**Background**

A consumer brand sells science kits in toy and electronics shops. It wants a 12-in-1 construction kit for children from ten years up, made under contract. One set of pieces builds twelve models. This brief covers the lead model, a solar and hydraulic T-rex that walks on two legs. The child should see sunlight turn into movement, and water carry force.

**Goals**

- Walk on a level table in full sun at 5 mm/s or more, without falling over.
- Lift the head by at least 25° as it walks, through water that the child can see at work, and open the jaw wider as the head rises.
- Go together by hand with a small screwdriver, without wet glue or soldering. No push above 60 N. Come apart again for the next model.
- Survive being held or blocked in the sun.

**Constraints**

- Power comes only from the brand's stock solar panel: 52 x 38 mm, 1 V and 0.25 A (0.25 W) in full sun, with two spring terminals 22 mm apart on one short edge. No battery.
- At any point of the walk, at most 320 mm long, 110 mm wide and 220 mm high. At most 200 g.
- Pieces must be reusable across the twelve models.
- Toy safety to EN 71-1.
- 60,000 kits a year, at no more than 8 US dollars each, packed, at the factory gate.
- The maker is a plastics moulder for toys. It accepts side slides in a mould only where a piece can't be made without one. Its packing line has time for one fixture job per kit.

The designer's answer:

**What the brief asks of the drive**

At 160 g the robot weighs 1.6 N. Each leg crank has a 5.5 mm throw, so lifting the body asks up to 1.6 × 5.5 = 9 mN m of a crank. Head, seals and friction come on top. I estimate 30 mN m at the main shaft at the worst moment, and 33 with the tightest seals. Both figures are still to be tested.

**1. A coreless motor with a 305 to 1 spur train**

An 8 x 20 mm coreless motor idles on about 20 mA, so little of the panel's current is lost. At 1 V and 0.2 A it turns at 4,800 rpm and gives 0.001 × (0.2 − 0.02) = 0.18 mN m.

- Ratio: 30/8 × (39/9)³ = 305.
- Torque at the main shaft: 0.18 × 305 × 0.9⁴ = 36 mN m, and 46 at stall.
- One stage fewer gives 0.18 × 70 × 0.9³ = 9 mN m, which won't walk.
- A worm of the same ratio at 40 percent efficiency gives 22 mN m, also too little.

At stall the last mesh carries 46/9.75 = 4.7 N. On a tooth 1.5 mm wide at module 0.5 that is about 20 MPa, against a yield of about 60 MPa for acetal. The 2 mm hexagon shaft sees about 16 × 46/(π × 2³) = 29 MPa in torsion, so it is stainless steel.

**2. The motor lies fore and aft**

The gearbox is the torso, 28 mm wide over its flanks and 24.8 mm inside. Motor and shaft are 25 mm long and won't go in crosswise. The motor therefore points at a crown gear, which turns the drive through a right angle. All later shafts run across the robot, and both ends of the main shaft come out to drive the two sides.

**3. Standing on one foot**

The ends of each foot rail, where it bears on the floor furthest fore and aft, stand 29.5 mm from the middle plane. On a plain rail the robot would tip inward as soon as the other foot lifts. Shifting the body's weight sideways at every step would need another mechanism. Instead, each foot has two flat prongs, 46 mm long, that reach about 16 mm past the middle.

The cranks are half a turn apart, so the two crank pins always stand 11 mm apart. When the feet pass each other one is in the air, and when they are level they are apart fore and aft, so the prongs miss.

Thigh, shin and foot form one rigid leg, guided by the crank below and a 20 mm rocker at the hip. A disc of 24 teeth drives each 28-tooth crank gear through an idler at 15.6 × 24/28 = 13.4 rpm. With an estimated step of 18 mm the speed is 2 × 18 × 13.4/60 = 8 mm/s.

**4. Water from the back to the mouth**

Pump cranks of 4 mm throw rock a pair of levers, 15 mm to the link and 28 mm to the piston rod. That strokes the back cylinder by 14 mm. The mouth cylinder has the same 6.6 mm bore, so its piston also moves 14 mm. It pushes the head at a lever that falls from 29 to 21 mm: 14/25 = 0.56 rad, or about 32°.

A stud on each cheek, 6.8 mm from the head hinge, runs in a slot about 12.5 mm from the jaw hinge. It drops the jaw by about 0.56 × 6.8/12.5 = 0.30 rad, or 17°.

The barrels are clear polycarbonate, so the water shows. Each silicone cap has a free lip 7.1 mm across, bent in by 0.25 mm all round. A blocked mouth can raise 2.5 bar. The barrel wall then sees 0.25 × 6.6/(2 × 1.2) = 0.7 MPa.

**5. One grid and three pins**

Most bars are 7 mm wide and 4 mm thick, with 4 mm holes, many of them on a 7 mm pitch, so other models can use them. Three kinds of acetal pin, sixty in all, go into these holes.

- A fixed end is a hexagon, 4.16 mm over its corners, almost always pressed into a round hole. With pin and hole each 0.05 mm off, it still bites by 0.06 mm.
- A turning end is split. Its two barbs snap into a counterbore, and ramps on both sides let it in and out by hand.

**6. Moulding to the price**

The price aim rules out rolling bearings, so shafts run in plain moulded bores with a drop of oil. It also puts most kinds of piece in ABS, in family moulds sorted by colour, whose cost is spread over 60,000 kits a year.

- Bars part at mid-thickness with 1.5° of draft each way. Most are cored from the inner face to a 1.6 mm floor and a 1.2 mm rim, which saves plastic and weight.
- Inner gears are acetal, with their teeth in one mould half.
- Only three pieces need slides: the two barrels, for a bore without a seam, and the mouth rod, for a socket meant for other models.
- The two steel shafts are cut from drawn bar, chamfered and tumbled.

**Bought parts and wiring**

- Motor with leads and ring terminals, panel, two 2.2 x 9.5 mm tapping screws, two adhesive foam pads, and 150 mm of silicone tube (2.4 mm bore, 4 mm outside).
- The case halves pinch the motor. The leads run along the floor, leave through a slot that grips them, follow the tail and hook into the panel's springs. There is no switch; shade stops the robot.
- The tube loops behind the back cylinder and runs forward along the top of the gearbox.

**Order of assembly**

1. The packing line presses the output gear on the hexagon shaft in a fixture.
2. The builder presses the pinion on the motor, loads shafts, gears, motor and chest block into the left case half, closes it and drives two screws.
3. Idlers, pump discs, crank gears and links go on outside. Notches set against lines on the case time the legs.
4. The cylinders are filled in a cup of water and joined by the tube. The back one clicks into the case, and the levers follow.
5. Neck bars with the mouth cylinder between them, head, jaw, panel and tail, arms and legs, and last the leads.

Service: the cylinders are refilled the same way. The gearbox opens with two screws, but only after the right side, with its half of the head, is stripped nearly down to the case.

**Check against the brief**

- Walking at 5 mm/s: to be tested; estimated 8. The torque margin is the weakest point, 36 mN m against an estimated 33. If walking takes more, the ratio must rise, for which the speed leaves room. Thin cloud will stop the robot.
- Not falling over: to be tested. The panel behind is meant to balance the head in front, and the body nods by up to 7°. Where the centre of mass falls on the standing foot has to be worked out first.
- Head lift of 25°: met, about 32°, if the cylinders are filled without air. There is no reservoir, so a leak shortens the stroke.
- Jaw opens wider: met, by about 17°. It hangs 30° open at rest and never closes.
- Visible water: met.
- Assembly by hand, without wet glue or solder: met; the panel sits on adhesive pads.
- Push under 60 N: to be tested. The pump discs are the hardest, at an estimated 50 N.
- Coming apart: to be tested for pull-out forces. The pads bond panel to tray, so other models must take the two as one, or the kit needs spare pads.
- Held or blocked: the panel can't exceed 0.25 A, so the motor heats with 0.25² × 2.5 = 0.16 W. How hot it gets in the closed case isn't worked out yet, and must be. Whether seals and tube hold 2.5 bar is to be tested.
- Stock panel, no battery: met.
- Length up to 320 mm: met, 290 mm standing and under 300 mm as the body nods. Width up to 110 mm: met, 93 mm over the foot pins. Height up to 220 mm: met, 166 mm with the head level and about 200 with it raised and the body nodding.
- Mass under 200 g: met, at an estimated 160 g.
- Reusable pieces: holes and pins are shared, but whether the hexagons still bite after twelve builds is to be tested. The front idlers and several studs idle here and serve other models, which aren't worked out yet.
- EN 71-1: to be tested. Bar edges are broken by 0.4 mm.
- One fixture job: met. Slides only where needed: met for the barrels; the mouth rod's must go unless another model proves to need its socket.
- 60,000 a year: not shown. The pieces made for the kit are moulded or cut from drawn bar, but cavities and cycle times have still to be set.
- 8 dollars: not costed. Pieces, moulds and packing must be priced before release. Plain bores, ABS, family moulds and a single motor serve it.

design.py (build123d, millimetres) builds the pieces and their assembly, and ends with product, the parts list, where each made piece names the folder of its shop programs. Its other words: bodies: what moves as one, the first standing still; joins: how the copies of a body hold; joints: a tree, each at 0 in the pose drawn; flexible: thin and springy; loops: pins that close a linkage; couples: gears, screws, belts and cables; cables: drawn only; order: each copy with the way it comes from, and how far; show: about six seconds of the product at work; tube: a soft hose that may be pinched shut; slings: cloth or cord fast to two bodies; yearly: how many are made in a year; spec: the ratings, loads, sizes and flows of such a product; drives: what moves each axis; balances: it walks, flies, swims or balances. Part 1 of 3:

FILE: design.py
"""Solar and hydraulic walking T-rex, one build of a 12-in-1 construction kit.

The snout points to -x and the left flank faces -y. A bar is drawn in side view, with z outward
from its mould parting; W_ sizes are distances from the robot's middle plane.
"""
import math
from functools import cache
from itertools import combinations

from build123d import *


# ---------------------------------------------------------------- the building system
PITCH, HOLE, R, T = 7, 4, 3.5, 4  # hole pitch, hole, half width and thickness of a bar
GAP, SPACER = 0.5, 9  # between two bars on a plain pin and on a spacer pin
DRAFT, LEAST_DRAFT, EDGE, LEAD_IN = 1.5, 0.6, 0.4, 0.25
RIM, POCKET = 1.2, 2.4  # wall and depth where a bar is cored out from its inner face
BOSS_TIE = 3.5  # width of the web that joins two neighbouring bosses there
PRESS, PLAY = 0.08, 0.2  # across a hexagon in a hexagonal hole, and on the diameter of a pivot
END_PLAY = 0.1
GRIP, PEG_LAND = 3.8, 2.9  # length of a peg or of a pin's hexagon, and of a peg's parallel part
# A hexagon's six corners are crush ribs in a round hole: with pin and hole each 0.05 off, they still bite by 0.06.
BITE, SMALL_BITE = 0.16, 0.12  # how much wider than its hole a hexagon is over its corners; the second for pegs up to 3 mm
COLLAR = 5.2
# A split pivot's barbs have the hole's own curve, so each prong bends 0.2 and no more. They go in, and pull out again, by hand.
BARB, BARB_SEAT, BARB_LENGTH, BARB_LAND = 4.4, 5, 1.1, 0.15
BARB_IN, BARB_OUT = 20, 35  # the ramps of a barb, from the pin's axis
SPLIT, SPLIT_ROOT, SPLIT_FILLET, SPLIT_FLATS = 1.6, 1.2, 0.4, 3.2  # the slot narrows to a rounded root
SPLIT_SUNK, POST_SUNK = 0.9, 0.6  # how far the prongs of a pin, and of a moulded post, begin below the shoulder
WINDOW = 3.2  # reach of the windows under the barbs of a moulded post

W_LEDGE, W_FLANK = 10, 14  # the two outer levels of the gearbox
W_LINK = W_FLANK + GAP  # arms, white links and crank gears
W_TEETH, FACE = 15.7, 3  # the outer gears
W_DISC, DISC_T, DISC_FACE = 19.1, 1.9, 2.4
W_PUMP_LINK = W_DISC + DISC_T + 0.3
W_LEVER = 17
W_SHIN = 20.5
W_THIGH = W_SHIN + T + GAP
W_JAW, W_CHEEK = 15, 20
W_LIP = W_CHEEK - GAP - T
W_TOP_BAR = 13
W_EYE = 22.5

# ---------------------------------------------------------------- gearbox; its origin is the main shaft
CASE_X, CASE_TILT = -4.2, -3
CASE_WALL = 1.6
CASE_BODY = [(-35, -17.5), (-5, -17.5), (11, 0, 23.3), (28, -13.6, 3.8), (31.8, 12.6), (-20.5, 12.6), (-25.5, 6.7), (-41.5, 6.7), (-41.5, -8)]
CASE_FLANK = [(-28.3, -17.2), (-4.9, -17.2), (11, 0, 23), (28, -13.6, 3.5), (31.5, -3), (26.3, -3), (26.3, 12.3), (-22.5, 12.3),
              (-27, 11.2, 3.5), (-30.5, 7), (-28.2, 7), (-28.2, -0.6), (-34.6, -0.6), (-34.6, -11), (-28.3, -11)]
CASE_ROOM = [(-34.1, -15.8), (-4.2, -15.8), (11, 0, 21.6), (28, -13.6, 2.1), (30.1, 10.9), (-19.7, 10.9), (-24.7, 5),
             (-39.8, 5), (-39.8, -7.5)]
FLANK_ROOM = [(-26.6, -15.4), (-4, -15.4), (11, 0, 21.2), (28, -13.6, 1.7), (29.7, -4.7), (24.6, -4.7), (24.6, 10.6), (-19.4, 10.6),
              (-24.4, 4.6), (-26.5, 4.6), (-26.5, -2.3), (-31.2, -2.3), (-31.2, -9.3), (-26.6, -9.3)]
TRUNNION = (29.5, 32.6)
W_TRUNNION, CLICK = 8.2, 0.6  # the tip of a trunnion, and how far a horn springs aside to let it in
HORN = [(4.6, 11.5), (26, 11.5), (25, 24), (*TRUNNION, 3.7), (16, 31.5), (4.6, 18)]
HORN_FACET = [(5.2, 4), (25.6, 4), (24.2, 24), (13, 26.5), (5.2, 17.5)]
HORN_POCKET = [(9.5, 14.2), (21.5, 14.2), (21, 21.3), (14.2, 22.8), (9.5, 17)]
FLANK_NOTCHES = (-3.6, -8.4)
NECK_STUDS = [(-38.3, -4.1), (-38.3, 2.9)]
SPARE_STUDS = [(-31.4, 2.9), (-31.6, -14.2), (20.8, 29)]
HIP_STUD = (30, 8)
CHEST_FACE, CHEST_BACK, CHEST_Y, CHEST_WAIST = -47.3, -38.2, 2.6, 2.8
LEVER_POST, CASE_EAR = (-16, 11.2), (-27, 11.2)
CASE_HOLES, BOSS_HOLE = [(17, -18), (12.5, 7)], (0.5, -16)
SCREWS = [(-29, -5.2), (20, 7)]
SCREW_D, SCREW_LENGTH, SCREW_PILOT, W_SCREW = 2.2, 9.5, 1.75, 2.4
JOURNAL, W_JOURNAL, THRUST_D = 4.4, 12.3, 6.8  # hub of a pump disc in the case wall, its inner end, and its shoulder

# Inner train, 305 to 1
MODULE, Z_MOTOR, Z_CROWN, Z_PINION, Z_WHEEL, MOTOR_SHIFT, SHIFT = 0.5, 8, 30, 9, 39, 0.3, 0.4
LAY_ANGLE, TAKE_UP = -28, 0.1  # the shafts stand closer by the play that the tooth forces take up
WHEEL_T, PINION_T = 1.5, 2.3
CROWN_T, CROWN_TOOTH, CROWN_BORE = 1.2, 1.1, 2.38
W_CROWN = -(MODULE * Z_MOTOR / 2 + 0.7)  # its teeth keep a contact ratio of 1.2 when it is pushed back on its boss
W_GREEN = (4.4, 6.4)  # on the main shaft and on the lay shaft
W_OUTPUT = 8.4
GREEN_GATE, OUTPUT_GATE, GATE_WELL, GATE_SUNK = (4.2, 0), (0, 3), 2, 0.6  # the wells in which the wheels are gated
HEX_AF, HEX_LENGTH, SHAFT_CHAMFER = 2, 39.4, 0.3  # main shaft, of drawn bar h11
SOCKET_PLAY, CRUSH_RADIUS, CRUSH_RAMP = 0.04, 0.25, 0.4  # across the flats of a socket on it, and the ribs that grip it
LAY_D, LAY_LENGTH, GEAR_BORE = 2.3, 25, 2.42  # lay shaft
RATIO = Z_CROWN / Z_MOTOR * (Z_WHEEL / Z_PINION) ** 3

# The motor lies ahead of the lay shaft, under the main shaft, and points at the crown gear
MOTOR_D, MOTOR_LENGTH, MOTOR_SHAFT, MOTOR_SHAFT_LENGTH, MOTOR_NOSE = 8, 20, 1, 5, 3
MOTOR_ANGLE, MOTOR_REACH, MOTOR_ROOM = 8, 12, 0.3  # its slope, from the lay shaft to its front face, and the room behind its can
CRADLE_TOP, CRADLE_FOOT = 4.9, -16.4  # a rib ends this far above the motor's axis, and at this height in the floor
LEAD_D, LEAD_SPREAD, PINCH = 0.8, 3.2, 0.1  # a lead, how far apart the two leave the motor, and how much narrower than lead and motor their seats are
LEAD_FLOOR, LEAD_GUIDE, LEAD_EXIT = -15.1, (11, -20), (31, -6)  # their way: along the floor, under the gears, and out at the back
LEAD_DIP, DIP_ANGLE = (-1.7, -16.8), -34  # where they follow the floor down, under the motor's front rib
PANEL_VOLTS, PANEL_AMPS = 1, 0.25  # in full sun
MOTOR_OHMS, MOTOR_KT, IDLE_AMPS, RUN_AMPS, MESH_EFFICIENCY = 2.5, 0.001, 0.02, 0.2, 0.9  # MOTOR_KT in N m per A
MOTOR_TORQUE, STALL_TORQUE = (MOTOR_KT * (amps - IDLE_AMPS) for amps in (RUN_AMPS, PANEL_AMPS))
MOTOR_RPM = (PANEL_VOLTS - RUN_AMPS * MOTOR_OHMS) / MOTOR_KT * 30 / math.pi

# Outer gears
OUTER_MODULE, Z_IDLER, Z_DISC, Z_CRANK = 0.8, 12, 24, 28
IDLER_CENTRES, CRANK_CENTRES = (OUTER_MODULE * (Z_IDLER + teeth) / 2 for teeth in (Z_DISC, Z_CRANK))
IDLER_ANGLES, CRANK_ANGLE = (186.5, -46.5), -9  # front and rear
SPARE_AXLE = (-24.4, -12.2)  # for the four-legged builds
IDLER_FLANGE, DISC_D, CRANK_FLANGE = 12.4, 20.8, 21.8
LEG_THROW, LEG_PHASE = 5.5, -116
PUMP_THROW, PUMP_PHASE = 4, 60
CRANK_INDEX, NOTCH, INDEX_LINE = 105, 0.7, (12.5, 14.5)  # timing: where a crank gear's line lies on the case, and the marks' sizes

# ---------------------------------------------------------------- pump and cylinders
PUMP_LINK = 16.5
PUMP_LINK_OUTLINE = [(0, 0, 4.7), (7, -1.5, 4), (PUMP_LINK, 0, 4.4), (7, 1.5, 4)]
LEVER_EYE, LEVER_FORK, LEVER_TIE = (15, 1), (0, 28), (-9.5, 28)
LEVER_OUTLINE = [(0, 0, 3.8), (6, 9), (6, 12), (3.9, 25), (3.9, 31), (-4.5, 31), (*LEVER_TIE, R), (-4.2, 24.5), (-4.2, 3)]
LEVER_ARM = [(3, 4.5), (11.5, 4.5), (*LEVER_EYE, R), (18.5, 9), (16, 11), (3, 11)]
LEVER_CRANK, LEVER_ARM_CRANK = (12.8, 23, -5.5), (6.8, 10.2, 6.3)  # from, to, and how far aside
FORK_BORE, FORK_MOUTH = 4.2, 3.4
BORE, BARREL_D, BARREL_LENGTH, BARREL_FLANGE = 6.6, 9, 36, 10
BORE_TAPER = 0.1  # on the diameter, from end to end: the polished core has almost no draft
NOZZLE_TIP, NOZZLE_BARB, NOZZLE_D, NOZZLE_BORE, NOZZLE_LENGTH = 2.3, 3.2, 3, 0.9, 9.5  # for a tube of 3/32 inch bore
TUBE_D, TUBE_BORE, TUBE_RADIUS, TUBE_GRIP = 4, 2.4, 9, 5.5  # its tightest bend, and how far it is pushed onto a nozzle
TUBE_BENDS = [(59, 108.5), (59, 87), (-23, 90.4)]  # corners of its way: a loop behind the horns, then along the top of the case
CLOSURE_D, CLOSURE_FROM, CLOSURE_TO = 12, 32.6, 38.2
LATCH_WIDTH, LATCH_WINDOW, LATCH_T, LATCH_REACH, LATCH_CATCH = 4.6, 2.2, 1.1, 4.4, 0.3
PIP_X, PIP_D = BARREL_LENGTH - 1, 1.5
ROD_RIB, ROD_WEB = 4.2, 1.4
SOCKET_REACH = 7
BACK_ROD, MOUTH_ROD = 37.5, 42  # from the eye to the seat of the cap
CAP_D, CAP_BODY, CAP_LENGTH, CAP_SPIGOT, LIP_T, LIP_LENGTH = 7.1, 6, 5.6, 3.4, 0.5, 1.8
BARREL_FLOOR, GUIDE_SPACING, GUIDE_T = 1.5, 7.5, 1.2
STALL_BAR = 2.5

# ---------------------------------------------------------------- legs; a shin's origin is its crank pin
KNEE, THIGH_LEAN = (1, 10), -2
ANKLE = (-19.5, -37)  # between the two pins of the foot
THIGH_LENGTH, ROCKER, ROCKER_ANGLE = 46.5, 20, 164.5
THIGH_PINS = [(0, 0), (0, PITCH), (PITCH, 0)]
THIGH_HOLES = [(PITCH, PITCH), (0, 21.3), (0, THIGH_LENGTH - PITCH)]
THIGH_OUTLINE = [(0, 0, 3.7), (PITCH, 0, 3.7), (PITCH, PITCH, 3.7), (R, 15.5), (0, THIGH_LENGTH, R), (-R, 36), (-6.3, 28.5), (13, 16, 20), (-6.3, 5)]
SHIN_OUTLINE = [(-23, -37, R), (-16, -37, R), (-12.5, -29), (-1, -13.5), (5, -11), (6.5, -7.5), (3.7, -3), (4.2, 5.5), (8.3, 9.7, R),
                (5, 14), (1.6, 17, R), (-2.9, 6), (-26.5, -24.5)]
SHIN_WINDOW = [(-22, -25.5), (-18, -25.5), (-4.2, -6), (-4.2, -1.8)]
SHIN_STAY = [(-30, -32), (-23, -32), (-21, -26.7), (-17.7, -27.3), (-3, -6.5), (-3, 6), (-30, 6)]  # what stays full round the window
SHIN_RIB = [(-26.1, -32), (-24.8, -32), (-24.8, -25), (-14.9, -12.2), (-16, -11.5), (-26.1, -24.6)]
SHIN_HOLES = [(-0.4, -7), (-9, -19), (-23, -30), (-16, -30)]
RAIL_END, PRONG_X, RAIL_CRANK, RAIL_RIB = 40, 24, (11, 16, 4.5), 1.2
FOOT_PLATE = 2 * PITCH
SOLE_TIE = 4.8  # width of the web between the rail's middle boss and its sole
PRONG_LENGTH, PRONG_BLOCK, PRONG_T, PRONG_CRANK = 46, 4.4, 2.2, (6, 11, -2.4)
PRONG_HALF, PRONG_TAPER = 3.1, 28
PRONG_RIDGE = [(1, 2.45, 1.3, 1.6), (8, 2.45, 1.3, 1.5), (PRONG_TAPER, 2.45, 1.3, 0), (PRONG_LENGTH - 2, 1.3, 0.8, -1)]  # x, half widths of foot and top, height
TOE_T, TOE_PEG, TOE_PEG_D = 4.8, (-9.5, 1), 3
TOE_RIDGE = [(-16, 5.5), (-19.4, 1), (-19.2, -3.2), (-14.5, -3.2), (-12, -1.5), (-9, -3.2)]
TOE_SIDE = [(-13.8, 3), (-15.8, 0.6), (-15.8, -3), (-14.6, -3), (-12, -1.3), (-8.9, -3)]

# ---------------------------------------------------------------- neck and arms; the neck's origin is its lowest front hole
NECK_OFFSET = 10
NECK_CYLINDER, NECK_JAW, NECK_HEAD = 25, 45, 64
NECK_CRANK = (51, 57, -4)
NECK_OUTLINE = [(0, 0, R), (NECK_OFFSET, 0, R), (NECK_OFFSET, PITCH, R), (9.5, 16.5, -6), (0, NECK_HEAD + PITCH, R)]
ARM_ANGLE, ELBOW, WRIST, HAND_ANGLE = -41.5, (18, 0), (18, -8), 68

# ---------------------------------------------------------------- head; its origin is its hinge
HEAD_ANGLE = 1
NOSE, LIP_ROD, LIP_REAR = (-61, 0), (-39.5, 0), (-14, 0)
BROW = 21.5  # height of the top bars
SNOUT_PINS, CHEEK_TOP, EYE_HOLE, TOP_BEND, CHEEK_REAR = [(-38.5, BROW), (-29.5, BROW)], (-14.5, BROW), (-5, BROW), (4, BROW), (16.5, 1.7)
SNOUT_OUTLINE = [(*NOSE, 3.6), (-57.4, 16.5), (-55.7, 18.1), (*SNOUT_PINS[1], 3.4), (-38, 25), (-48, 31), (-55, 31), (-64.6, 24.5)]
SNOUT_BOSS, SNOUT_CRANK = (-46, BROW), (10.8, 15, W_TOP_BAR - T - 1.5 * GAP)
LIP_OUTLINE = [(*NOSE, R), (*LIP_REAR, R), (-22, 6.5), (-42, 6.2), (-50, R)]
LIP_BLEND = (-24, -18, 1.2)  # from, to, and how far its face falls
CHEEK_OUTLINE = [(-18, -2), (-6.5, -9.5), (1, -6.7, 3), (*CHEEK_REAR, 4), (-9, 4.2), (-11, 6), (*CHEEK_TOP, R)]
CHEEK_CRANK = (7.3, 12, W_TOP_BAR + T + SPACER - W_CHEEK)
CHEEK_HOLE, CHEEK_STUD, STUD_D = (10, 1), (1, -6.7), 3
EYE_D, EYE_T, PUPIL_D, EYE_OFFSET, EYE_ANGLE = 19.4, 5, 11.8, 6.7, 140
LID_PEG_RADIUS, LID_PEG_D, LID_PEG_ANGLE = 7.8, 1.8, 50

# ---------------------------------------------------------------- jaw; its origin is its hinge
JAW_ANGLE = 30
CHIN, JAW_LOW, JAW_MIDDLE = (-48.5, 1.7), (-35, -8.5), (-30, 1.8)
JAW_HOLES, JAW_HEEL = [(-14, 2.2), (-21, 2.2)], (7.3, -1.5)
JAW_TOP = 6
JAW_OUTLINE = [(*JAW_HEEL, 3.3), (0, 0, 3.7), (*JAW_HOLES[0], JAW_TOP - 2.2), (*CHIN, JAW_TOP - 1.7), (-41.5, -2.5, 10), (*JAW_LOW, 4.2), (-15, -2.6)]
JAW_PAD = [(-21, 2.2, 3.3), (-42.3, 5.5), (-42, 0.5), (-44, -3.8), (-47.5, -5.8), (-46, -10.5), (-40, -12), (-38.5, -6), (-35, -4.3), (-31.5, -6.5),
           (-30.5, -10.3), (-18.3, -3.8)]
JAW_POCKET = [(-40.3, 3.8), (-40.3, -0.2), (-42.7, -5), (-45.5, -6.6), (-44.7, -9.1), (-41.2, -10), (-39.9, -4.9), (-35, -2.5), (-29.5, -4.8),
              (-28.6, -7.5), (-21.5, -3.3), (-24.5, -0.8), (-26, 3), (-27, -1.2), (-33, -1), (-33.8, 3.8)]
JAW_PAD_T, SLOT_FROM, SLOT_TO, W_SLOT, SLOT_T = 5, 9.7, 13.9, 24.4, 3
TEETH_X, TOOTH_PITCH, TOOTH_PEG = -39, 7.5, 2.4

# ---------------------------------------------------------------- tail
HIP_PINS = [(HIP_STUD[0], HIP_STUD[1] + 10), (HIP_STUD[0], HIP_STUD[1] - 5.5)]
WHITE_LINK, WHITE_ANGLES = 21.5, (9.5, 15)  # upper and lower
BLUE_LINK, BLUE_ANGLE = 24, 11.5
TRAY_ARM, TRAY_LUG, TRAY_ARM_ANGLE = 17.5, 8, 6
W_TRAY_ARM = W_LEDGE - GAP - T
STRUT_REACH = 24.7
TRAY_LENGTH, TRAY_HALF, TRAY_DECK, TRAY_RIM, TRAY_TILT = 66, 22.8, 1.8, 4.5, -2.5
TRAY_PIVOT, TRAY_TONGUE = (43, -7), (71, 0)
TRAY_SKIRT = [(0, 0), (3, -3), (10, -2.5), (17.5, -8.7), (31.5, -8.5), (40.5, -5.7), (64.5, -5.5), (TRAY_LENGTH, 0)]
RAIL_SIDE = [(0, 0), (3.7, -6.3), (21, -6), (27.5, -0.9), (TRAY_LENGTH, -0.9), (TRAY_LENGTH, 1.8), (64.5, 3), (40, 3.8), (11, 4.8), (6, 4), (1, 1.6)]
RAIL_SLOT = (6, 9, 22.4, 23.5)  # in its top edge: from and to along x, and along y
RAIL_PEGS = [(6, 21, 1.7), (60.5, 19.3, 3), (60.5, 3.6, 3)]  # x, y and diameter
PANEL_LENGTH, PANEL_WIDTH, PANEL_T, PANEL_X, PAD_T = 52, 38, 1.7, 28.2, 0.7
SPRING_AT, SPRING_D, SPRING_LENGTH = (57.5, 11, 2.8), 3.3, 6.5
TAIL_LINK, TAIL_ANGLE = 37.5, -5
TAIL_TIP = [(4.5, -3.5), (14, -2.5), (22, 2.3), (19, 3.3), (4.5, 3.3)]


# ================================================================ plane geometry of the side view
def polar(length, angle, start=(0, 0)):
    return start[0] + length * math.cos(math.radians(angle)), start[1] + length * math.sin(math.radians(angle))


def heading(a, b):
    return math.degrees(math.atan2(b[1] - a[1], b[0] - a[0]))


def elbow(a, to_a, b, to_b, hand):
    """The pin of two links that start at a and b; hand 1 puts it left of the line from a to b."""
    span = math.dist(a, b)
    return polar(to_a, heading(a, b) + hand * math.degrees(math.acos((to_a**2 + span**2 - to_b**2) / (2 * to_a * span))), a)


class Frame:
    """An origin and an angle in the side view. Called with a point of its own, it gives that point outside."""

    def __init__(self, at, angle=0):
        self.at, self.angle = at, angle

    def __call__(self, point):
        return polar(math.hypot(*point), self.angle + heading((0, 0), point), self.at)

    def inside(self, point):
        return polar(math.dist(self.at, point), heading(self.at, point) - self.angle)

    def on(self, point, angle=0):
        return Frame(self(point), self.angle + angle)


def meshed(angle, teeth, direction, other_teeth):
    """The angle of a gear that lies in this direction from a gear with a tooth at the given angle."""
    return direction + 180 + 180 / other_teeth - (angle - direction) * teeth / other_teeth


LEFT, RIGHT = SIDES = 1, -1
LAY = polar(MODULE * (Z_PINION + Z_WHEEL) / 2 - TAKE_UP, LAY_ANGLE)
IDLERS = [polar(IDLER_CENTRES, angle) for angle in IDLER_ANGLES]
AXLE = polar(CRANK_CENTRES, CRANK_ANGLE, IDLERS[1])

# The left sole is on the floor, which sets the height of the gearbox.
CASE = Frame((CASE_X, R + FOOT_PLATE - ANKLE[1] - polar(LEG_THROW, LEG_PHASE, Frame((0, 0), CASE_TILT)(AXLE))[1]), CASE_TILT)
CRANK = {side: Frame(CASE(AXLE), LEG_PHASE + 90 - 90 * side) for side in SIDES}
THIGH_ON_SHIN = Frame((0, 0), THIGH_LEAN).on(KNEE)
HIP_ON_SHIN = THIGH_ON_SHIN((0, THIGH_LENGTH))
CRANK_PIN = {side: CRANK[side]((LEG_THROW, 0)) for side in SIDES}
ROCKER_PIVOT = polar(-ROCKER, ROCKER_ANGLE, Frame(CRANK_PIN[LEFT])(HIP_ON_SHIN))
HIP = {side: elbow(CRANK_PIN[side], math.hypot(*HIP_ON_SHIN), ROCKER_PIVOT, ROCKER, 1) for side in SIDES}
SHIN = {side: Frame(CRANK_PIN[side], heading(CRANK_PIN[side], HIP[side]) - heading((0, 0), HIP_ON_SHIN)) for side in SIDES}
THIGH = {side: SHIN[side].on(THIGH_ON_SHIN.at, THIGH_LEAN) for side in SIDES}
FOOT = {side: SHIN[side].on((ANKLE[0], ANKLE[1] - FOOT_PLATE)) for side in SIDES}

REAR_IDLER = Frame(CASE(IDLERS[1]), meshed(LEG_PHASE, Z_CRANK, CASE_TILT + CRANK_ANGLE + 180, Z_IDLER))
TOOTH_STEP = 360 / Z_DISC
DISC_MESH = meshed(REAR_IDLER.angle, Z_IDLER, CASE_TILT + IDLER_ANGLES[1] + 180, Z_DISC)
MAIN = Frame(CASE.at, DISC_MESH + TOOTH_STEP * round((PUMP_PHASE - DISC_MESH) / TOOTH_STEP))
FRONT_IDLER = Frame(CASE(IDLERS[0]), meshed(MAIN.angle, Z_DISC, CASE_TILT + IDLER_ANGLES[0], Z_IDLER))
LAY_GREEN = Frame(CASE(LAY), meshed(MAIN.angle, Z_WHEEL, CASE_TILT + LAY_ANGLE, Z_PINION))
MAIN_GREEN = Frame(CASE.at, meshed(LAY_GREEN.angle, Z_WHEEL, CASE_TILT + LAY_ANGLE + 180, Z_PINION))
CROWN = Frame(CASE(LAY), meshed(MAIN_GREEN.angle, Z_WHEEL, CASE_TILT + LAY_ANGLE, Z_PINION))
CRADLE = Frame(polar(-MOTOR_REACH, MOTOR_ANGLE, LAY), MOTOR_ANGLE)  # the motor's front face in the case
MOTOR = CASE.on(CRADLE.at, MOTOR_ANGLE)
ROTOR_ANGLE = 180 / Z_MOTOR - (CROWN.angle - MOTOR.angle - 180) * Z_CROWN / Z_MOTOR

PUMP_PIN = MAIN((PUMP_THROW, 0))
LEVER_PIN = elbow(CASE(LEVER_POST), math.hypot(*LEVER_EYE), PUMP_PIN, PUMP_LINK, 1)
LEVER = Frame(CASE(LEVER_POST), heading(CASE(LEVER_POST), LEVER_PIN) - heading((0, 0), LEVER_EYE))
BACK_BARREL = Frame(CASE(TRUNNION), heading(CASE(TRUNNION), LEVER(LEVER_FORK)))
BACK_PISTON = Frame(LEVER(LEVER_FORK), BACK_BARREL.angle + 180)

NECK = CASE.on((NECK_STUDS[0][0] - NECK_OFFSET, NECK_STUDS[0][1]))
ARM = Frame(NECK.at, ARM_ANGLE)
HAND = Frame(ARM(WRIST), HAND_ANGLE)
HEAD = Frame(NECK((0, NECK_HEAD)), HEAD_ANGLE)
EYE = Frame(polar(-EYE_OFFSET, EYE_ANGLE, HEAD(EYE_HOLE)), EYE_ANGLE)
JAW = Frame(NECK((0, NECK_JAW)), JAW_ANGLE)
SLOT_ANGLE = heading(JAW.at, HEAD(CHEEK_STUD)) - JAW_ANGLE
MOUTH_BARREL = Frame(NECK((0, NECK_CYLINDER)), heading(NECK((0, NECK_CYLINDER)), HEAD(LIP_ROD)))
MOUTH_PISTON = Frame(HEAD(LIP_ROD), MOUTH_BARREL.angle + 180)

HIP_POST = CASE.on(HIP_STUD)
WHITE = [Frame(CASE(pin), angle) for pin, angle in zip(HIP_PINS, WHITE_ANGLES)]
BLUE = Frame(WHITE[0]((WHITE_LINK, 0)), BLUE_ANGLE)
CARRIER = Frame(BLUE((BLUE_LINK, 0)), TRAY_ARM_ANGLE)
STRUT = Frame(WHITE[1]((WHITE_LINK, 0)), heading(WHITE[1]((WHITE_LINK, 0)), CARRIER((TRAY_ARM, 0))))
STRUT_LENGTH = math.dist(STRUT.at, CARRIER((TRAY_ARM, 0)))
TRAY = Frame(CARRIER((TRAY_ARM, TRAY_LUG)), TRAY_TILT).on((-TRAY_PIVOT[0], -TRAY_PIVOT[1]))
TAIL = Frame(TRAY(TRAY_TONGUE), TAIL_ANGLE)


# ================================================================ features that the pieces share
def outline(corners):
    """A face inside corners (x, y) and rounds (x, y, radius), anticlockwise; a negative radius is hollow."""
    rounds = [(c[:2], c[2] if len(c) > 2 else 0) for c in corners]
    pairs = list(zip(rounds, rounds[1:] + rounds[:1]))
    normals = [heading(a, b) - math.degrees(math.acos((ra - rb) / math.dist(a, b))) for (a, ra), (b, rb) in pairs]
    edges = []
    for k, ((a, ra), (b, rb)) in enumerate(pairs):
        before, after = normals[k - 1], normals[k]
        if ra:
            turn = (after - before) % 360 if ra > 0 else -((before - after) % 360)
            edges.append(Edge.make_three_point_arc(*(polar(ra, before + turn * f, a) for f in (0, 0.5, 1))))
        edges.append(Edge.make_line(polar(ra, after, a), polar(rb, after, b)))
    return Face(Wire(edges))


def oblong(x0, x1, y0, y1):
    return [(x0, y0), (x1, y0), (x1, y1), (x0, y1)]


def round_zone(r):
    return [(-0.1, 0, r), (0.1, 0, r)]


def drafted(corners, height, z=0, draft=DRAFT):
    """The outline at z, raised or sunk by height and narrowing as it goes."""
    prism = Solid.extrude_taper(outline(corners), (0, 0, abs(height)), draft)
    return (prism if height > 0 else prism.mirror(Plane.XY)).translate((0, 0, z))


def plate(corners, thickness=T, edge=EDGE):
    """A bar that is drafted both ways from its middle, with broken edges."""
    with BuildPart() as bar:
        add([drafted(corners, thickness / 2), drafted(corners, -thickness / 2)])
        if edge:
            levels = bar.edges().group_by(Axis.Z)
            chamfer(levels[0] + levels[-1], edge)
    return bar.part


def pockets(corners, bosses, full=(), z=-T / 2, depth=POCKET):
    """What is cored out of a plate: all but its rim, a boss round each of these points, and the zones that stay full."""
    with BuildSketch() as plan:
        offset(outline(corners), -RIM)
        with Locations(*bosses):
            Circle(HOLE / 2 + LEAD_IN + RIM, mode=Mode.SUBTRACT)
        for a, b in combinations(bosses, 2):  # bosses one pitch apart are joined, so that no foil of mould steel stands between them
            if math.isclose(math.dist(a, b), PITCH, abs_tol=0.1):
                with Locations(Location(polar(PITCH / 2, heading(a, b), a), heading(a, b))):
                    Rectangle(PITCH, BOSS_TIE, mode=Mode.SUBTRACT)
        for zone in full:
            add(outline(zone), mode=Mode.SUBTRACT)
    return [Solid.extrude(face.translate((0, 0, z)), (0, 0, depth)) for face in plan.faces() if face.area > 7]


def shelled(corners, bosses, *full):
    """A bar that is cored out from its inner face."""
    return plate(corners).cut(*pockets(corners, bosses, full))


def bend_zone(crank):
    return oblong(-99, 99, crank[0] - RIM, crank[1] + RIM)


def cranked(bar, axis, start, end, aside):
    """The bar with a double bend that sets what lies beyond end aside along z."""
    along = axis.direction * math.copysign(1, end - start)
    mitre = math.atan2(aside, abs(end - start)) / 2
    normal = along * math.cos(mitre) + Vector(0, 0, math.sin(mitre))
    near = bar.split(Plane(axis.direction * start, z_dir=normal), Keep.BOTTOM)
    far = bar.split(Plane(axis.direction * end, z_dir=normal), Keep.TOP).translate((0, 0, aside))
    with BuildPart() as bent:
        add([near, far])
        loft([near.faces().sort_by(Axis((0, 0, 0), normal))[-1], far.faces().sort_by(Axis((0, 0, 0), normal))[0]], ruled=True)
    return bent.part


def turned(profile, at=(0, 0, 0), way=(0, 0, 1), arc=360):
    """A solid of revolution from (radius, height) points, standing at a point and pointing one way."""
    points = [(0, profile[0][1]), *profile, (0, profile[-1][1])]
    solid = Solid.revolve(Face(Wire.make_polygon([(r, 0, h) for r, h in points])), arc, Axis.Z)
    return Plane((*at, 0)[:3], z_dir=way).location * solid


def boss(at, d, root, tip, mode=Mode.ADD):
    """A drafted round boss, or a cored hole, of diameter d at its root."""
    add(turned([(d / 2, root), (d / 2 - abs(tip - root) * math.tan(math.radians(0.8)), tip)], at), mode=mode)


def peg(at, way, d, length=GRIP, sunk=0.6):
    """A peg with a lead-in, which starts a little inside the face that it stands on."""
    add(turned([(d / 2, -sunk), (d / 2, min(length - LEAD_IN, PEG_LAND)), (d / 2 - LEAD_IN, length)], at, way))


def hex_loft(at, levels):
    """A hexagon through (radius over the corners, height) levels; two of its corners lie along y."""
    return Solid.make_loft([Wire.make_polygon([(*polar(corner, 90 + 60 * k, at), z) for k in range(6)]) for corner, z in levels], ruled=True)


def hex_peg(at, way, d=HOLE, length=GRIP, sunk=0.6):
    """A hexagonal peg, whose corners bite into a round hole of diameter d; two of them lie on its y axis."""
    r = (d + (BITE if d > 3 else SMALL_BITE)) / 2
    return Plane((*at, 0)[:3], z_dir=way).location * hex_loft((0, 0), [(r, -sunk), (r, min(length - 0.6, PEG_LAND)), (0.87 * r, length)])


def holes(points, z0=-T / 2, z1=T / 2, d=HOLE):
    """Through holes with a lead-in at both mouths."""
    r = d / 2
    add([turned([(r + LEAD_IN, z0 - 0.01), (r, z0 + LEAD_IN), (r, z1 - LEAD_IN), (r + LEAD_IN, z1 + 0.01)], p) for p in points], mode=Mode.SUBTRACT)


def hex_bore(at, flats, z0=-T / 2, z1=T / 2):
    """A hexagonal through hole with a lead-in at both mouths."""
    r = flats / math.sqrt(3)
    return hex_loft(at, [(r + LEAD_IN, z0 - 0.01), (r, z0 + LEAD_IN), (r, z1 - LEAD_IN), (r + LEAD_IN, z1 + 0.01)])


def seat(at, way, depth=T, cored=0, d=HOLE):
    """A blind hole for a pin's hexagon or a peg; beyond it the boss may be cored out."""
    core = [(d / 2 - 0.4, depth), (d / 2 - 0.55, cored)] if cored else []
    add(turned([(d / 2 + LEAD_IN, -0.01), (d / 2, LEAD_IN), (d / 2, depth), *core], at, way), mode=Mode.SUBTRACT)


def pivot_hole(at, entry=-T / 2, out=T / 2, land=T - BARB_LENGTH - END_PLAY):
    """The bearing of a split pin, from the face where it enters to the counterbore for its barbs."""
    way, r = math.copysign(1, out - entry), HOLE / 2
    long_taper = 0.012 * land if land > 3 else 0
    flare = 0.012 * (abs(out - entry) - land)
    add(turned([(r + LEAD_IN + long_taper, entry - 0.01 * way), (r + long_taper, entry + LEAD_IN * way), (r, entry + land * way),
                (BARB_SEAT / 2, entry + land * way), (BARB_SEAT / 2 + flare, out + 0.01 * way)], at), mode=Mode.SUBTRACT)


def key_mark(at, z, angle=0):
    """The small notch that marks one hole of a bar for the builder."""
    add(Pos(*at, z - 0.5) * Rot(0, 0, angle) * Solid.make_box(2.6, 1, 1, Plane((0.8, -0.5, 0))), mode=Mode.SUBTRACT)


def timing_mark(centre, angle, start, end, face):
    """A short radial groove in a face"""
    add(Pos(*centre, face - 0.4) * Rot(0, 0, angle) * Solid.make_box(end - start, NOTCH, 1, Plane((start, -NOTCH / 2, 0))), mode=Mode.SUBTRACT)


def slope(height):
    return height * math.tan(math.radians(LEAST_DRAFT))


def between_flats(z0, z1, crest, reach):
    """The slab between the two flats of a split pivot whose barbs have their crest at the given height."""
    x, y = SPLIT_FLATS / 2 + slope(crest - z0), reach + slope(crest - z0)
    return drafted(oblong(-x, x, -y, y), z1 - z0, z0, LEAST_DRAFT)


BARB_PROUD = (BARB - HOLE) / 2
BARB_BACK = BARB_PROUD / math.tan(math.radians(BARB_OUT))  # from the edge that it catches to its crest
BARB_CREST = BARB_LENGTH - BARB_BACK - BARB_LAND / 2  # from the tip


def barb_rounds(profile):
    """A profile turned about the centre of each barb."""
    return [turned(profile, (0, side * BARB_PROUD)) for side in SIDES]


def prong_slot(root, tip):
    """The slot between two prongs."""
    side = [(SPLIT / 2, tip + 0.01), (SPLIT_ROOT / 2, root)]
    section = Face(Wire.make_polygon([*((-3, y, z) for y, z in side), *((-3, -y, z) for y, z in side[::-1])]))
    return Solid.extrude(section.fillet_2d(SPLIT_FILLET, section.vertices().group_by(Axis.Z)[0]), (6, 0, 0))


def prongs(root, tip):
    """A pivot along z with two prongs that spring along y, before the shank is relieved under their barbs."""
    r, lead = HOLE / 2, BARB_CREST - BARB_LAND / 2
    first, second = barb_rounds([(r, root), (r, tip - lead), (r - lead * math.tan(math.radians(BARB_IN)), tip)])
    return (first.fuse(second) & between_flats(root, tip, tip - BARB_CREST, BARB)).cut(prong_slot(root, tip))


def barb_windows(at, floor, tip, angle=0):
    """The two windows through which the mould reaches the underside of a post's barbs."""
    r, crest = (HOLE - PLAY) / 2, tip - BARB_CREST
    half = SPLIT / 2 + slope(crest - floor)
    post = turned([(r - slope(crest - floor), floor), (r, crest)]), drafted(oblong(-WINDOW, WINDOW, -half, half), floor - crest, crest, LEAST_DRAFT)
    return Pos(*at) * Rot(0, 0, angle) * Part(between_flats(floor, crest, crest, WINDOW).cut(*post).solids())


def barb_relief(floor, tip):
    """The windows, less the ramps on the backs of the barbs."""
    r, catch = HOLE / 2 - BARB_PROUD, tip - BARB_LENGTH
    ramps = barb_rounds([(r - 1.5 * BARB_PROUD, catch - 1.5 * BARB_BACK), (r + 2 * BARB_PROUD, catch + 2 * BARB_BACK)])
    return barb_windows((0, 0), floor, tip).cut(*ramps)


def split_post(at, floor, root, tip, angle=0):
    """A pivot that is moulded on a wall, whose faces lie at floor and root."""
    place = Pos(*at) * Rot(0, 0, angle)
    add(place * prongs(root, tip))
    add(place * barb_relief(floor - 0.1, tip), mode=Mode.SUBTRACT)


def post_recess(at, face, angle=0):
    """The recess in which a moulded post stands, which gives its prongs their length"""
    x, y = SPLIT_FLATS / 2 + 1.1, WINDOW + 0.3
    add(Pos(*at) * Rot(0, 0, angle) * drafted(oblong(-x, x, -y, y), -POST_SUNK, face), mode=Mode.SUBTRACT)


def split_end(root, tip):
    """The split end of a pin, whose slot runs on through the collar."""
    add(prongs(root, tip).cut(barb_relief(root - 0.1, tip)))
    add(prong_slot(root - SPLIT_SUNK, tip), mode=Mode.SUBTRACT)


def gear_face(module, teeth, shift=0.0, z=0):
    """Involute teeth of 20 degrees with backlash for moulding, one of them on the x axis."""
    pitch, pressure = module * teeth / 2, math.radians(20)
    base, tip, root = pitch * math.cos(pressure), pitch + module * (shift + 0.9), pitch + module * (shift - 1.25)
    start = max(base, root + 0.1 * module)

    def half(r):
        angle = math.acos(min(base / r, 1))
        thickness = math.pi / 2 + 2 * shift * math.tan(pressure) - 0.12
        return math.degrees(thickness / teeth + math.tan(pressure) - pressure - math.tan(angle) + angle)

    flank = [(r, half(r)) for r in (start, (start + tip) / 2, tip)]
    foot, edges = flank[0][1], []
    for k in range(teeth):
        a = 360 * k / teeth
        up, down = [polar(r, a - h) for r, h in flank], [polar(r, a + h) for r, h in flank[::-1]]
        edges += [Edge.make_line(polar(root, a - foot), up[0]), Edge.make_three_point_arc(*up), Edge.make_line(up[2], down[0]),
                  Edge.make_three_point_arc(*down), Edge.make_line(down[2], polar(root, a + foot)),
                  Edge.make_line(polar(root, a + foot), polar(root, a + 360 / teeth - foot))]
    return Face(Wire(edges)).translate((0, 0, z))


def across(profile, half):
    """A side view (x, z), drawn across y."""
    return Solid.extrude(Face(Wire.make_polygon([(x, -half, z) for x, z in profile])), (0, 2 * half, 0))


UP, DOWN = (0, 0, 1), (0, 0, -1)


# ================================================================ pins
def make_plain_pin():
    with BuildPart() as pin:
        add(turned([(COLLAR / 2, 0), (COLLAR / 2, GAP)]))
        add([hex_peg((0, 0, 0), DOWN, sunk=0), hex_peg((0, 0, GAP), UP, sunk=0)])
    return pin.part


def make_pivot_pin():
    with BuildPart() as pin:
        add(turned([(COLLAR / 2, 0), (COLLAR / 2, GAP - END_PLAY)]))
        add(hex_peg((0, 0, 0), DOWN, sunk=0))
        split_end(GAP - END_PLAY, GAP + T)
    return pin.part


def make_spacer_pin():
    end = SPACER - END_PLAY
    with BuildPart() as pin:
        add(turned([(COLLAR / 2, 0), (COLLAR / 2, 1.2), (2.1, 1.6), (2.1, end - 1.6), (COLLAR / 2, end - 1.2), (COLLAR / 2, end)]))
        add(hex_peg((0, 0, 0), DOWN, sunk=0))
        split_end(end, SPACER + T)
        add([turned([(0.9, 0.9), (1.1, 3)], (0, 0, SPACER / 2), (way, 0, 0)) for way in SIDES], mode=Mode.SUBTRACT)
    return pin.part


# ================================================================ gearbox
CASE_TOP = W_FLANK - W_LEDGE
CEILING = CASE_TOP - CASE_WALL
W_BEARING = W_OUTPUT + WHEEL_T + 0.7  # the inner face of a main bearing
JOURNAL_FLOOR = W_JOURNAL - 0.3 - W_LEDGE
# Place, height and angle; the idlers' posts are turned so that their windows miss the boss of the lay shaft.
CASE_POSTS = [*((idler, W_TEETH + FACE + 0.2 - W_LEDGE, 90) for idler in IDLERS), (LEVER_POST, W_LEVER + T - W_LEDGE, 0)]


@cache
def case_room():
    """The inside of a case half"""
    return drafted(CASE_ROOM, W_LEDGE - CASE_WALL, -W_LEDGE, 1).fuse(drafted(FLANK_ROOM, CASE_TOP + 1, -CASE_WALL - 1, 1), drafted(HORN_POCKET, 5.6, -T))


def cradle_rib(front, back):
    """A rib across the motor, between these distances behind its front face"""
    foot = CRADLE_FOOT - CRADLE((-(front + back) / 2, 0))[1]
    return drafted([CRADLE(p) for p in oblong(-back, -front, foot, CRADLE_TOP)], -W_LEDGE - CEILING - 0.5, CEILING + 0.5, 0.7)


def motor_room():
    """The can's seat, with a way out for the shaft in front and for the leads behind"""
    can, nose, leads, back = (MOTOR_D - PINCH) / 2, MOTOR_NOSE / 2 + 0.2, LEAD_SPREAD / 2 + 1.2, MOTOR_LENGTH + MOTOR_ROOM
    return turned([(nose, -1.5), (nose, 0), (can, 0), (can, back), (leads, back), (leads, back + 2)], (*CRADLE.at, -W_LEDGE), (*polar(-1, MOTOR_ANGLE), 0))


def lead_slot(x0, x1, y, width):
    """A notch in the seam, as deep as one lead"""
    return drafted(oblong(x0, x1, y - width / 2, y + width / 2), LEAD_D, -W_LEDGE)


@cache
def case_half():
    """What both halves have: z = 0 is the ledge that carries the neck, and the seam lies at -W_LEDGE."""
    with BuildPart() as half:
        add([drafted(CASE_BODY, -W_LEDGE, draft=1), drafted(HORN, -T)])
        add([drafted(CASE_FLANK, CASE_TOP, draft=2), drafted(HORN_FACET, CASE_TOP, draft=35), turned([(4.3, 0), (4.15, CASE_TOP)], LEVER_POST)])
        add([drafted(oblong(-36, -32.6, y - 0.6, y + 0.6), -CASE_TOP, CASE_TOP) for y in FLANK_NOTCHES], mode=Mode.SUBTRACT)
        add(case_room(), mode=Mode.SUBTRACT)
        # Axle seats and building holes
        for at in [AXLE, SPARE_AXLE, *CASE_HOLES, BOSS_HOLE]:
            boss(at, 6.6, CEILING + 0.5, 0)
        holes([AXLE, SPARE_AXLE, *CASE_HOLES, CASE_EAR], 0, CASE_TOP)
        boss(BOSS_HOLE, 6.3, CASE_TOP - 0.5, CASE_TOP + T)
        add(turned([(2.04, -0.1), (2, CEILING), (2.08, CASE_TOP + T + 0.1)], BOSS_HOLE), mode=Mode.SUBTRACT)
        holes([TRUNNION], -T, 0)
        # A ramp on the horn's inner face leads the back cylinder's trunnion in from above, and it clicks into its hole
        ramp = W_TRUNNION - CLICK - W_LEDGE
        section = [(0, -T - 0.1), (5, -T - 0.1), (5, ramp + 0.9), (HOLE / 2, ramp), (0, ramp)]
        add(Pos(*TRUNNION) * Rot(0, 0, 90) * across(section, HOLE / 2 - 0.05), mode=Mode.SUBTRACT)
        # Studs for the neck and the hip posts, and three that this build leaves free
        for at in [*NECK_STUDS, HIP_STUD]:
            add(hex_peg(at, UP))
        for at in SPARE_STUDS:
            boss(at, 3.5, -0.5, GRIP)
            boss(at, 1.3, GRIP + 0.1, 0.5, Mode.SUBTRACT)
        add(turned([(2.6, -2), (2.8, 0)], HIP_STUD))
        # Posts of the idlers and of the lever
        for at in IDLERS:
            boss(at, 8, CEILING + 0.5, CEILING - POST_SUNK)
        for at, tip, angle in CASE_POSTS:
            if at in IDLERS:
                post_recess(at, CASE_TOP, angle)
            split_post(at, -W_LEDGE, CASE_TOP - POST_SUNK * (at in IDLERS), tip, angle)
        # A shallow groove in the top wall lets the mould's blade pass to the lever post's upper barb
        add(Pos(*LEVER_POST) * drafted(oblong(-3, 3, SPLIT / 2, WINDOW), W_LEDGE + 0.1, -W_LEDGE - 0.1, LEAST_DRAFT), mode=Mode.SUBTRACT)
        # Lines to which the notches of the pump disc and of the crank gear are set
        for at, angle in (((0, 0), MAIN.angle - CASE_TILT), (AXLE, CRANK_INDEX)):
            timing_mark(at, angle, *INDEX_LINE, CASE_TOP)
        # The window that holds the chest block
        add(drafted(oblong(CHEST_FACE, CHEST_BACK, CHEST_Y - CHEST_WAIST / 2 - 0.1, CHEST_Y + CHEST_WAIST / 2 + 0.1), T / 2 + 0.1, -W_LEDGE), mode=Mode.SUBTRACT)
        # Main bearing, the ribs that pinch the motor, the guide of the leads, and the slot that pinches them
        boss((0, 0), 7.6, CEILING + 0.5, W_BEARING - W_LEDGE)
        holes([(0, 0)], W_BEARING - W_LEDGE, CASE_TOP, JOURNAL + PLAY)
        add([cradle_rib(8, 9.6), cradle_rib(MOTOR_LENGTH - 1.2, MOTOR_LENGTH + 1.5)])
        add(motor_room(), mode=Mode.SUBTRACT)
        (gx, gy), (ex, ey) = LEAD_GUIDE, LEAD_EXIT
        add(drafted(oblong(gx - 0.8, gx + 0.8, gy - 2.2, gy + 1.7), -W_LEDGE - CEILING - 0.5, CEILING + 0.5, 0.7))
        add([lead_slot(CRADLE((-MOTOR_LENGTH - 2, 0))[0], CRADLE((-6, 0))[0], LEAD_FLOOR, LEAD_D + 0.3), lead_slot(gx - 2, gx + 2, gy, LEAD_D + 0.3),
             lead_slot(ex - 2, ex + 2, ey, LEAD_D - PINCH)], mode=Mode.SUBTRACT)
    return half.part


def screw_rib(half):
    """Ties the rear screw's boss to the top wall"""
    x, y = SCREWS[1]
    return drafted(oblong(x - half, x + half, y, y + 4.8), -W_LEDGE - CEILING - 0.5, CEILING + 0.5, 0.8)


def make_left_case():
    stop = W_GREEN[1] + WHEEL_T + PINION_T + 0.2 - W_LEDGE
    with BuildPart() as case:
        add(case_half())
        boss(LAY, 4.6, CEILING + 0.5, stop)
        seat((*LAY, stop), UP, LAY_LENGTH / 2 + 0.1 - W_LEDGE - stop, d=LAY_D + 0.06)
        add(screw_rib(1.5))
        for at in SCREWS:  # bosses with spigots that locate the other half
            boss(at, 5.2, CEILING + 0.5, -W_LEDGE)
            boss(at, 3.8, -W_LEDGE + 0.5, -W_LEDGE - 0.8)
            add(turned([(SCREW_PILOT / 2 + 0.05, -W_LEDGE - 0.9), (SCREW_PILOT / 2 - 0.05, SCREW_LENGTH - W_SCREW - W_LEDGE + 1)], at), mode=Mode.SUBTRACT)
    return case.part


def screw_wells():
    return [turned([(2.35, W_SCREW - W_LEDGE), (2.55, CASE_TOP + 0.1)], at) for at in SCREWS]


def make_right_case():
    stop, sleeve = -W_CROWN + CROWN_T + END_PLAY - W_LEDGE, 0.2 - W_GREEN[0] - W_LEDGE
    bore = (JOURNAL + PLAY) / 2
    with BuildPart() as case:
        add(case_half())
        add(cradle_rib(-1, 1.4))
        add(motor_room(), mode=Mode.SUBTRACT)
        # The long bosses keep the crown gear and the first green gear in mesh; their funnels find the shafts as the case closes
        boss(LAY, 5.6, CEILING + 0.5, stop)
        add(turned([(2, stop - 0.01), (LAY_D / 2 + 0.04, stop + 1.2), (LAY_D / 2 + 0.02, LAY_LENGTH / 2 + 0.1 - W_LEDGE)], LAY), mode=Mode.SUBTRACT)
        add(turned([(2.8, sleeve), (3, 0), (3.85, 0.3), (3.85, CEILING + 0.5)]))
        add(turned([(2.2, sleeve - 0.01), (1.65, sleeve + 1), (1.48, JOURNAL_FLOOR), (bore, JOURNAL_FLOOR), (bore, CASE_TOP)]), mode=Mode.SUBTRACT)
        add(screw_rib(3.2))
        for at in SCREWS:
            boss(at, 7.5, CEILING + 0.5, -W_LEDGE)
            add(turned([(1.97, -W_LEDGE - 0.1), (1.95, -W_LEDGE + 0.9), (1.2, -W_LEDGE + 0.9), (1.2, 0)], at), mode=Mode.SUBTRACT)
        add(screw_wells(), mode=Mode.SUBTRACT)
    return mirror(case.part, about=Plane.XY)


def make_screw():
    """Pan-head tapping screw ST2.2 x 9.5, cross recess."""
    with BuildPart() as screw:
        add(turned([(0.2, -SCREW_LENGTH), (SCREW_D / 2, 1.76 - SCREW_LENGTH), (SCREW_D / 2, 0), (2.1, 0), (2.1, 1.06), (1.4, 1.83)]))
        with Locations((0, 0, 1.83)):
            Box(2.2, 0.5, 2, mode=Mode.SUBTRACT)
            Box(0.5, 2.2, 2, mode=Mode.SUBTRACT)
    return screw.part


def make_motor():
    """Coreless can, 8 x 20; its front face is at z = 0."""
    r = MOTOR_D / 2
    with BuildPart() as motor:
        add(turned([(r - 0.2, -MOTOR_LENGTH), (r, 0.2 - MOTOR_LENGTH), (r, -0.3), (r - 0.3, 0), (MOTOR_NOSE / 2, 0), (MOTOR_NOSE / 2, 0.5)]))
        Hole(MOTOR_SHAFT / 2 + 0.02, MOTOR_LENGTH - 2)
    return motor.part


def make_motor_shaft():
    with BuildPart() as shaft:
        add(turned([(MOTOR_SHAFT / 2, 2.1 - MOTOR_LENGTH), (MOTOR_SHAFT / 2, MOTOR_SHAFT_LENGTH)]))
    return shaft.part


def make_motor_pinion():
    with BuildPart() as pinion:
        extrude(gear_face(MODULE, Z_MOTOR, MOTOR_SHIFT), amount=3)
        add(turned([(2.75, -0.9), (2.8, 0)]))
        add(hex_bore((0, 0), MOTOR_SHAFT - PRESS, -0.9, 3), mode=Mode.SUBTRACT)  # its six flats grip the round shaft
    return pinion.part

def make_crown_gear():
    pitch, top = MODULE * Z_CROWN / 2, W_GREEN[1] - 0.2 - W_CROWN
    tooth = Solid.extrude(Face(Wire.make_polygon([(pitch - 0.4, y, z) for y, z in [(-0.5, 0), (0.5, 0), (0.12, CROWN_TOOTH), (-0.12, CROWN_TOOTH)]])), (1.2, 0, 0))
    with BuildPart() as gear:
        add(turned([(pitch + 0.95, -CROWN_T), (pitch + 1, 0)]))
        with PolarLocations(0, Z_CROWN):
            add(tooth)
        add(turned([(3.05, 0), (2.97, top - 4)]))
        extrude(gear_face(MODULE, Z_PINION, SHIFT, top - 4), amount=4)
        holes([(0, 0)], -CROWN_T, top, CROWN_BORE)
    return gear.part


def gate_well(at):
    """A dimple in a wheel's back keeps the stub of its gate clear of the next wheel's teeth"""
    add(turned([(GATE_WELL / 2, 0), (GATE_WELL / 2 - 0.2, GATE_SUNK)], at), mode=Mode.SUBTRACT)


def make_green_gear():
    with BuildPart() as gear:
        extrude(gear_face(MODULE, Z_WHEEL, -SHIFT), amount=WHEEL_T)
        extrude(gear_face(MODULE, Z_PINION, SHIFT, WHEEL_T), amount=PINION_T)
        holes([(0, 0)], 0, WHEEL_T + PINION_T, GEAR_BORE)
        gate_well(GREEN_GATE)
    return gear.part


def crush_ribs(z0, z1):
    """Three ribs on alternate flats of a socket bite on the main shaft and hold the hub on it; the hexagon takes the torque"""
    r = CRUSH_RADIUS
    rib = [(r / 3, z0), (r, z0 + CRUSH_RAMP), (r, z1 - CRUSH_RAMP), (r / 3, z1)]
    add([turned(rib, polar((HEX_AF - BITE) / 2 + r, 90 + 120 * k)) for k in range(3)])


def make_output_gear():
    """Its hub stands in the left bearing while the case is open, and ends against the left pump disc."""
    shoulder, end, r = W_BEARING - 0.3 - W_OUTPUT, W_JOURNAL - W_OUTPUT, JOURNAL / 2
    with BuildPart() as gear:
        extrude(gear_face(MODULE, Z_WHEEL, -SHIFT), amount=WHEEL_T)
        add(turned([(THRUST_D / 2, 0), (THRUST_D / 2, shoulder), (r, shoulder), (r, end - LEAD_IN), (r - LEAD_IN, end)]))
        add(Rot(0, 0, 30) * hex_bore((0, 0), HEX_AF + SOCKET_PLAY, 0, end), mode=Mode.SUBTRACT)
        crush_ribs(LEAD_IN, end - LEAD_IN)
        gate_well(OUTPUT_GATE)
    return gear.part


def shaft_blank(d, length):
    """A round bar with a lead-in at each end."""
    r, half = d / 2, length / 2
    return turned([(r - SHAFT_CHAMFER, -half), (r, SHAFT_CHAMFER - half), (r, half - SHAFT_CHAMFER), (r - SHAFT_CHAMFER, half)])


def make_main_shaft():
    with BuildPart() as shaft:
        with BuildSketch():
            RegularPolygon(HEX_AF / 2, 6, major_radius=False)
        extrude(amount=HEX_LENGTH / 2, both=True)
        add(shaft_blank(HEX_AF + 0.35, HEX_LENGTH), mode=Mode.INTERSECT)
    return shaft.part


def make_lay_shaft():
    with BuildPart() as shaft:
        add(shaft_blank(LAY_D, LAY_LENGTH))
    return shaft.part


def make_idler():
    flange = W_FLANK + 0.2 - W_TEETH
    with BuildPart() as idler:
        add(turned([(IDLER_FLANGE / 2 - 0.3, flange), (IDLER_FLANGE / 2, flange + 0.3), (IDLER_FLANGE / 2, 0)]))
        extrude(gear_face(OUTER_MODULE, Z_IDLER, 0.2), amount=FACE)
        pivot_hole((0, 0), flange, FACE, FACE + 0.2 - BARB_LENGTH - END_PLAY - flange)
    return idler.part


DISC_POST_TIP, DISC_SOCKET, DISC_FLOOR = W_PUMP_LINK + T - W_DISC, -2.9, HEX_LENGTH / 2 - W_DISC


def make_pump_disc():
    shoulder, end = W_FLANK + 0.2 - W_DISC, W_JOURNAL - W_DISC
    with BuildPart() as disc:
        add(turned([(DISC_D / 2, 0), (DISC_D / 2 - 0.05, DISC_T - 0.3), (DISC_D / 2 - 0.35, DISC_T)]))
        extrude(gear_face(OUTER_MODULE, Z_DISC, -0.2), amount=-DISC_FACE)
        add(turned([(7.1, -DISC_FACE - 0.1), (7, 0)]), mode=Mode.SUBTRACT)
        add(turned([(JOURNAL / 2 - LEAD_IN, end), (JOURNAL / 2, end + LEAD_IN), (JOURNAL / 2, shoulder), (THRUST_D / 2, shoulder), (THRUST_D / 2 + 0.07, 0)]))
        # The socket's floor stops on the end of the shaft, which leaves the shoulder 0.2 off the case
        with BuildSketch(Plane.XY.offset(DISC_FLOOR)):
            RegularPolygon((HEX_AF + SOCKET_PLAY) / 2, 6, major_radius=False)
        extrude(amount=DISC_SOCKET - DISC_FLOOR, mode=Mode.SUBTRACT)
        add(turned([(1.5, end - 0.01), (1.28, end + LEAD_IN), (1.2, DISC_SOCKET), (0.9, DISC_SOCKET + 0.5)]), mode=Mode.SUBTRACT)
        crush_ribs(DISC_SOCKET + LEAD_IN, DISC_FLOOR + CRUSH_RAMP)
        with BuildSketch(Plane.XY.offset(DISC_T)):
            RegularPolygon(1.6, 6)
        extrude(amount=-0.5, mode=Mode.SUBTRACT)
        post_recess((PUMP_THROW, 0), DISC_T)
        split_post((PUMP_THROW, 0), shoulder, DISC_T - POST_SUNK, DISC_POST_TIP)
        timing_mark((0, 0), 0, DISC_D / 2 - 1, DISC_D / 2 + 1, DISC_T)
    return disc.part


CRANK_HOLES = [(LEG_THROW, 0), (0, LEG_THROW), (0, -LEG_THROW)]


CRANK_BACK, CRANK_WEB = 0.3, W_DISC - W_TEETH  # its teeth lie between the idler's flange and its own


def make_crank_gear():
    inner, outer, r = W_LINK - W_TEETH, W_SHIN - GAP - W_TEETH, CRANK_FLANGE / 2
    with BuildPart() as gear:
        extrude(gear_face(OUTER_MODULE, Z_CRANK, -0.2, CRANK_BACK), amount=CRANK_WEB - CRANK_BACK)
        add(turned([(3.4, inner), (3.5, CRANK_BACK), (3.5, CRANK_WEB), (r, CRANK_WEB), (r - 0.02, outer - 0.3), (r - 0.3, outer)]))
        pivot_hole((0, 0), inner, outer)
        holes(CRANK_HOLES, CRANK_BACK, outer)
        add(pockets(round_zone(9.6), CRANK_HOLES, [round_zone(3.9)], CRANK_BACK), mode=Mode.SUBTRACT)
        # The marked hole takes the leg. The cranks are half a turn apart with one notch at the left line and two at the right
        key_mark(CRANK_HOLES[0], outer)
        for side, steps in ((LEFT, [0]), (RIGHT, [-5, 5])):
            for step in steps:
                timing_mark((0, 0), side * (CASE_TILT + CRANK_INDEX - CRANK[side].angle) + step, r - 1, r + 0.3, outer)
    return gear.part


# ================================================================ pump and cylinders
LINK_NECK = 1.7
LINK_POST_TIP = W_LEVER + LEVER_ARM_CRANK[2] + T - W_PUMP_LINK


def make_pump_link():
    with BuildPart() as link:
        add(drafted(PUMP_LINK_OUTLINE, T))
        chamfer(link.edges().group_by(Axis.Z)[-1], EDGE)
        add(across([(11, T + 0.1), (12, LINK_NECK), (25, LINK_NECK), (25, T + 0.1)], 10), mode=Mode.SUBTRACT)
        pivot_hole((0, 0), 0, T)
        # The post stands in a recess, which gives its prongs their length
        boss((PUMP_LINK, 0), 7.4, LINK_NECK + 0.1, LINK_NECK - POST_SUNK, Mode.SUBTRACT)
        split_post((PUMP_LINK, 0), 0, LINK_NECK - POST_SUNK, LINK_POST_TIP)
    return link.part


@cache
def make_left_lever():
    hub, head, eye = W_FLANK + 0.2 - W_LEVER - T / 2, LEVER_CRANK[2], LEVER_ARM_CRANK[2]
    with BuildPart() as lever:
        add(cranked(shelled(LEVER_OUTLINE, [(0, 0), LEVER_FORK, LEVER_TIE], oblong(-20, 20, LEVER_CRANK[0] - RIM, 40), oblong(2, 9, 0, 20)), Axis.Y, *LEVER_CRANK))
        add(cranked(plate(LEVER_ARM), Axis.X, *LEVER_ARM_CRANK))
        boss((0, 0), 6.6, 0, hub)
        pivot_hole((0, 0), hub, T / 2, T / 2 - hub - BARB_LENGTH - END_PLAY)
        pivot_hole(LEVER_EYE, eye - T / 2, eye + T / 2)
        holes([LEVER_TIE], head - T / 2, head + T / 2)
        # The fork slides onto the cross bar of the piston rod from the side; its mouth is narrower than the bar
        holes([LEVER_FORK], head - T / 2, head + T / 2, FORK_BORE)
        with Locations((LEVER_FORK[0], LEVER_FORK[1] + 2.5, head)):
            Box(FORK_MOUTH, 5, T + 1, mode=Mode.SUBTRACT)
    return lever.part


def make_right_lever():
    return mirror(make_left_lever(), about=Plane.XY)


W_FORK = W_LEVER + LEVER_CRANK[2]
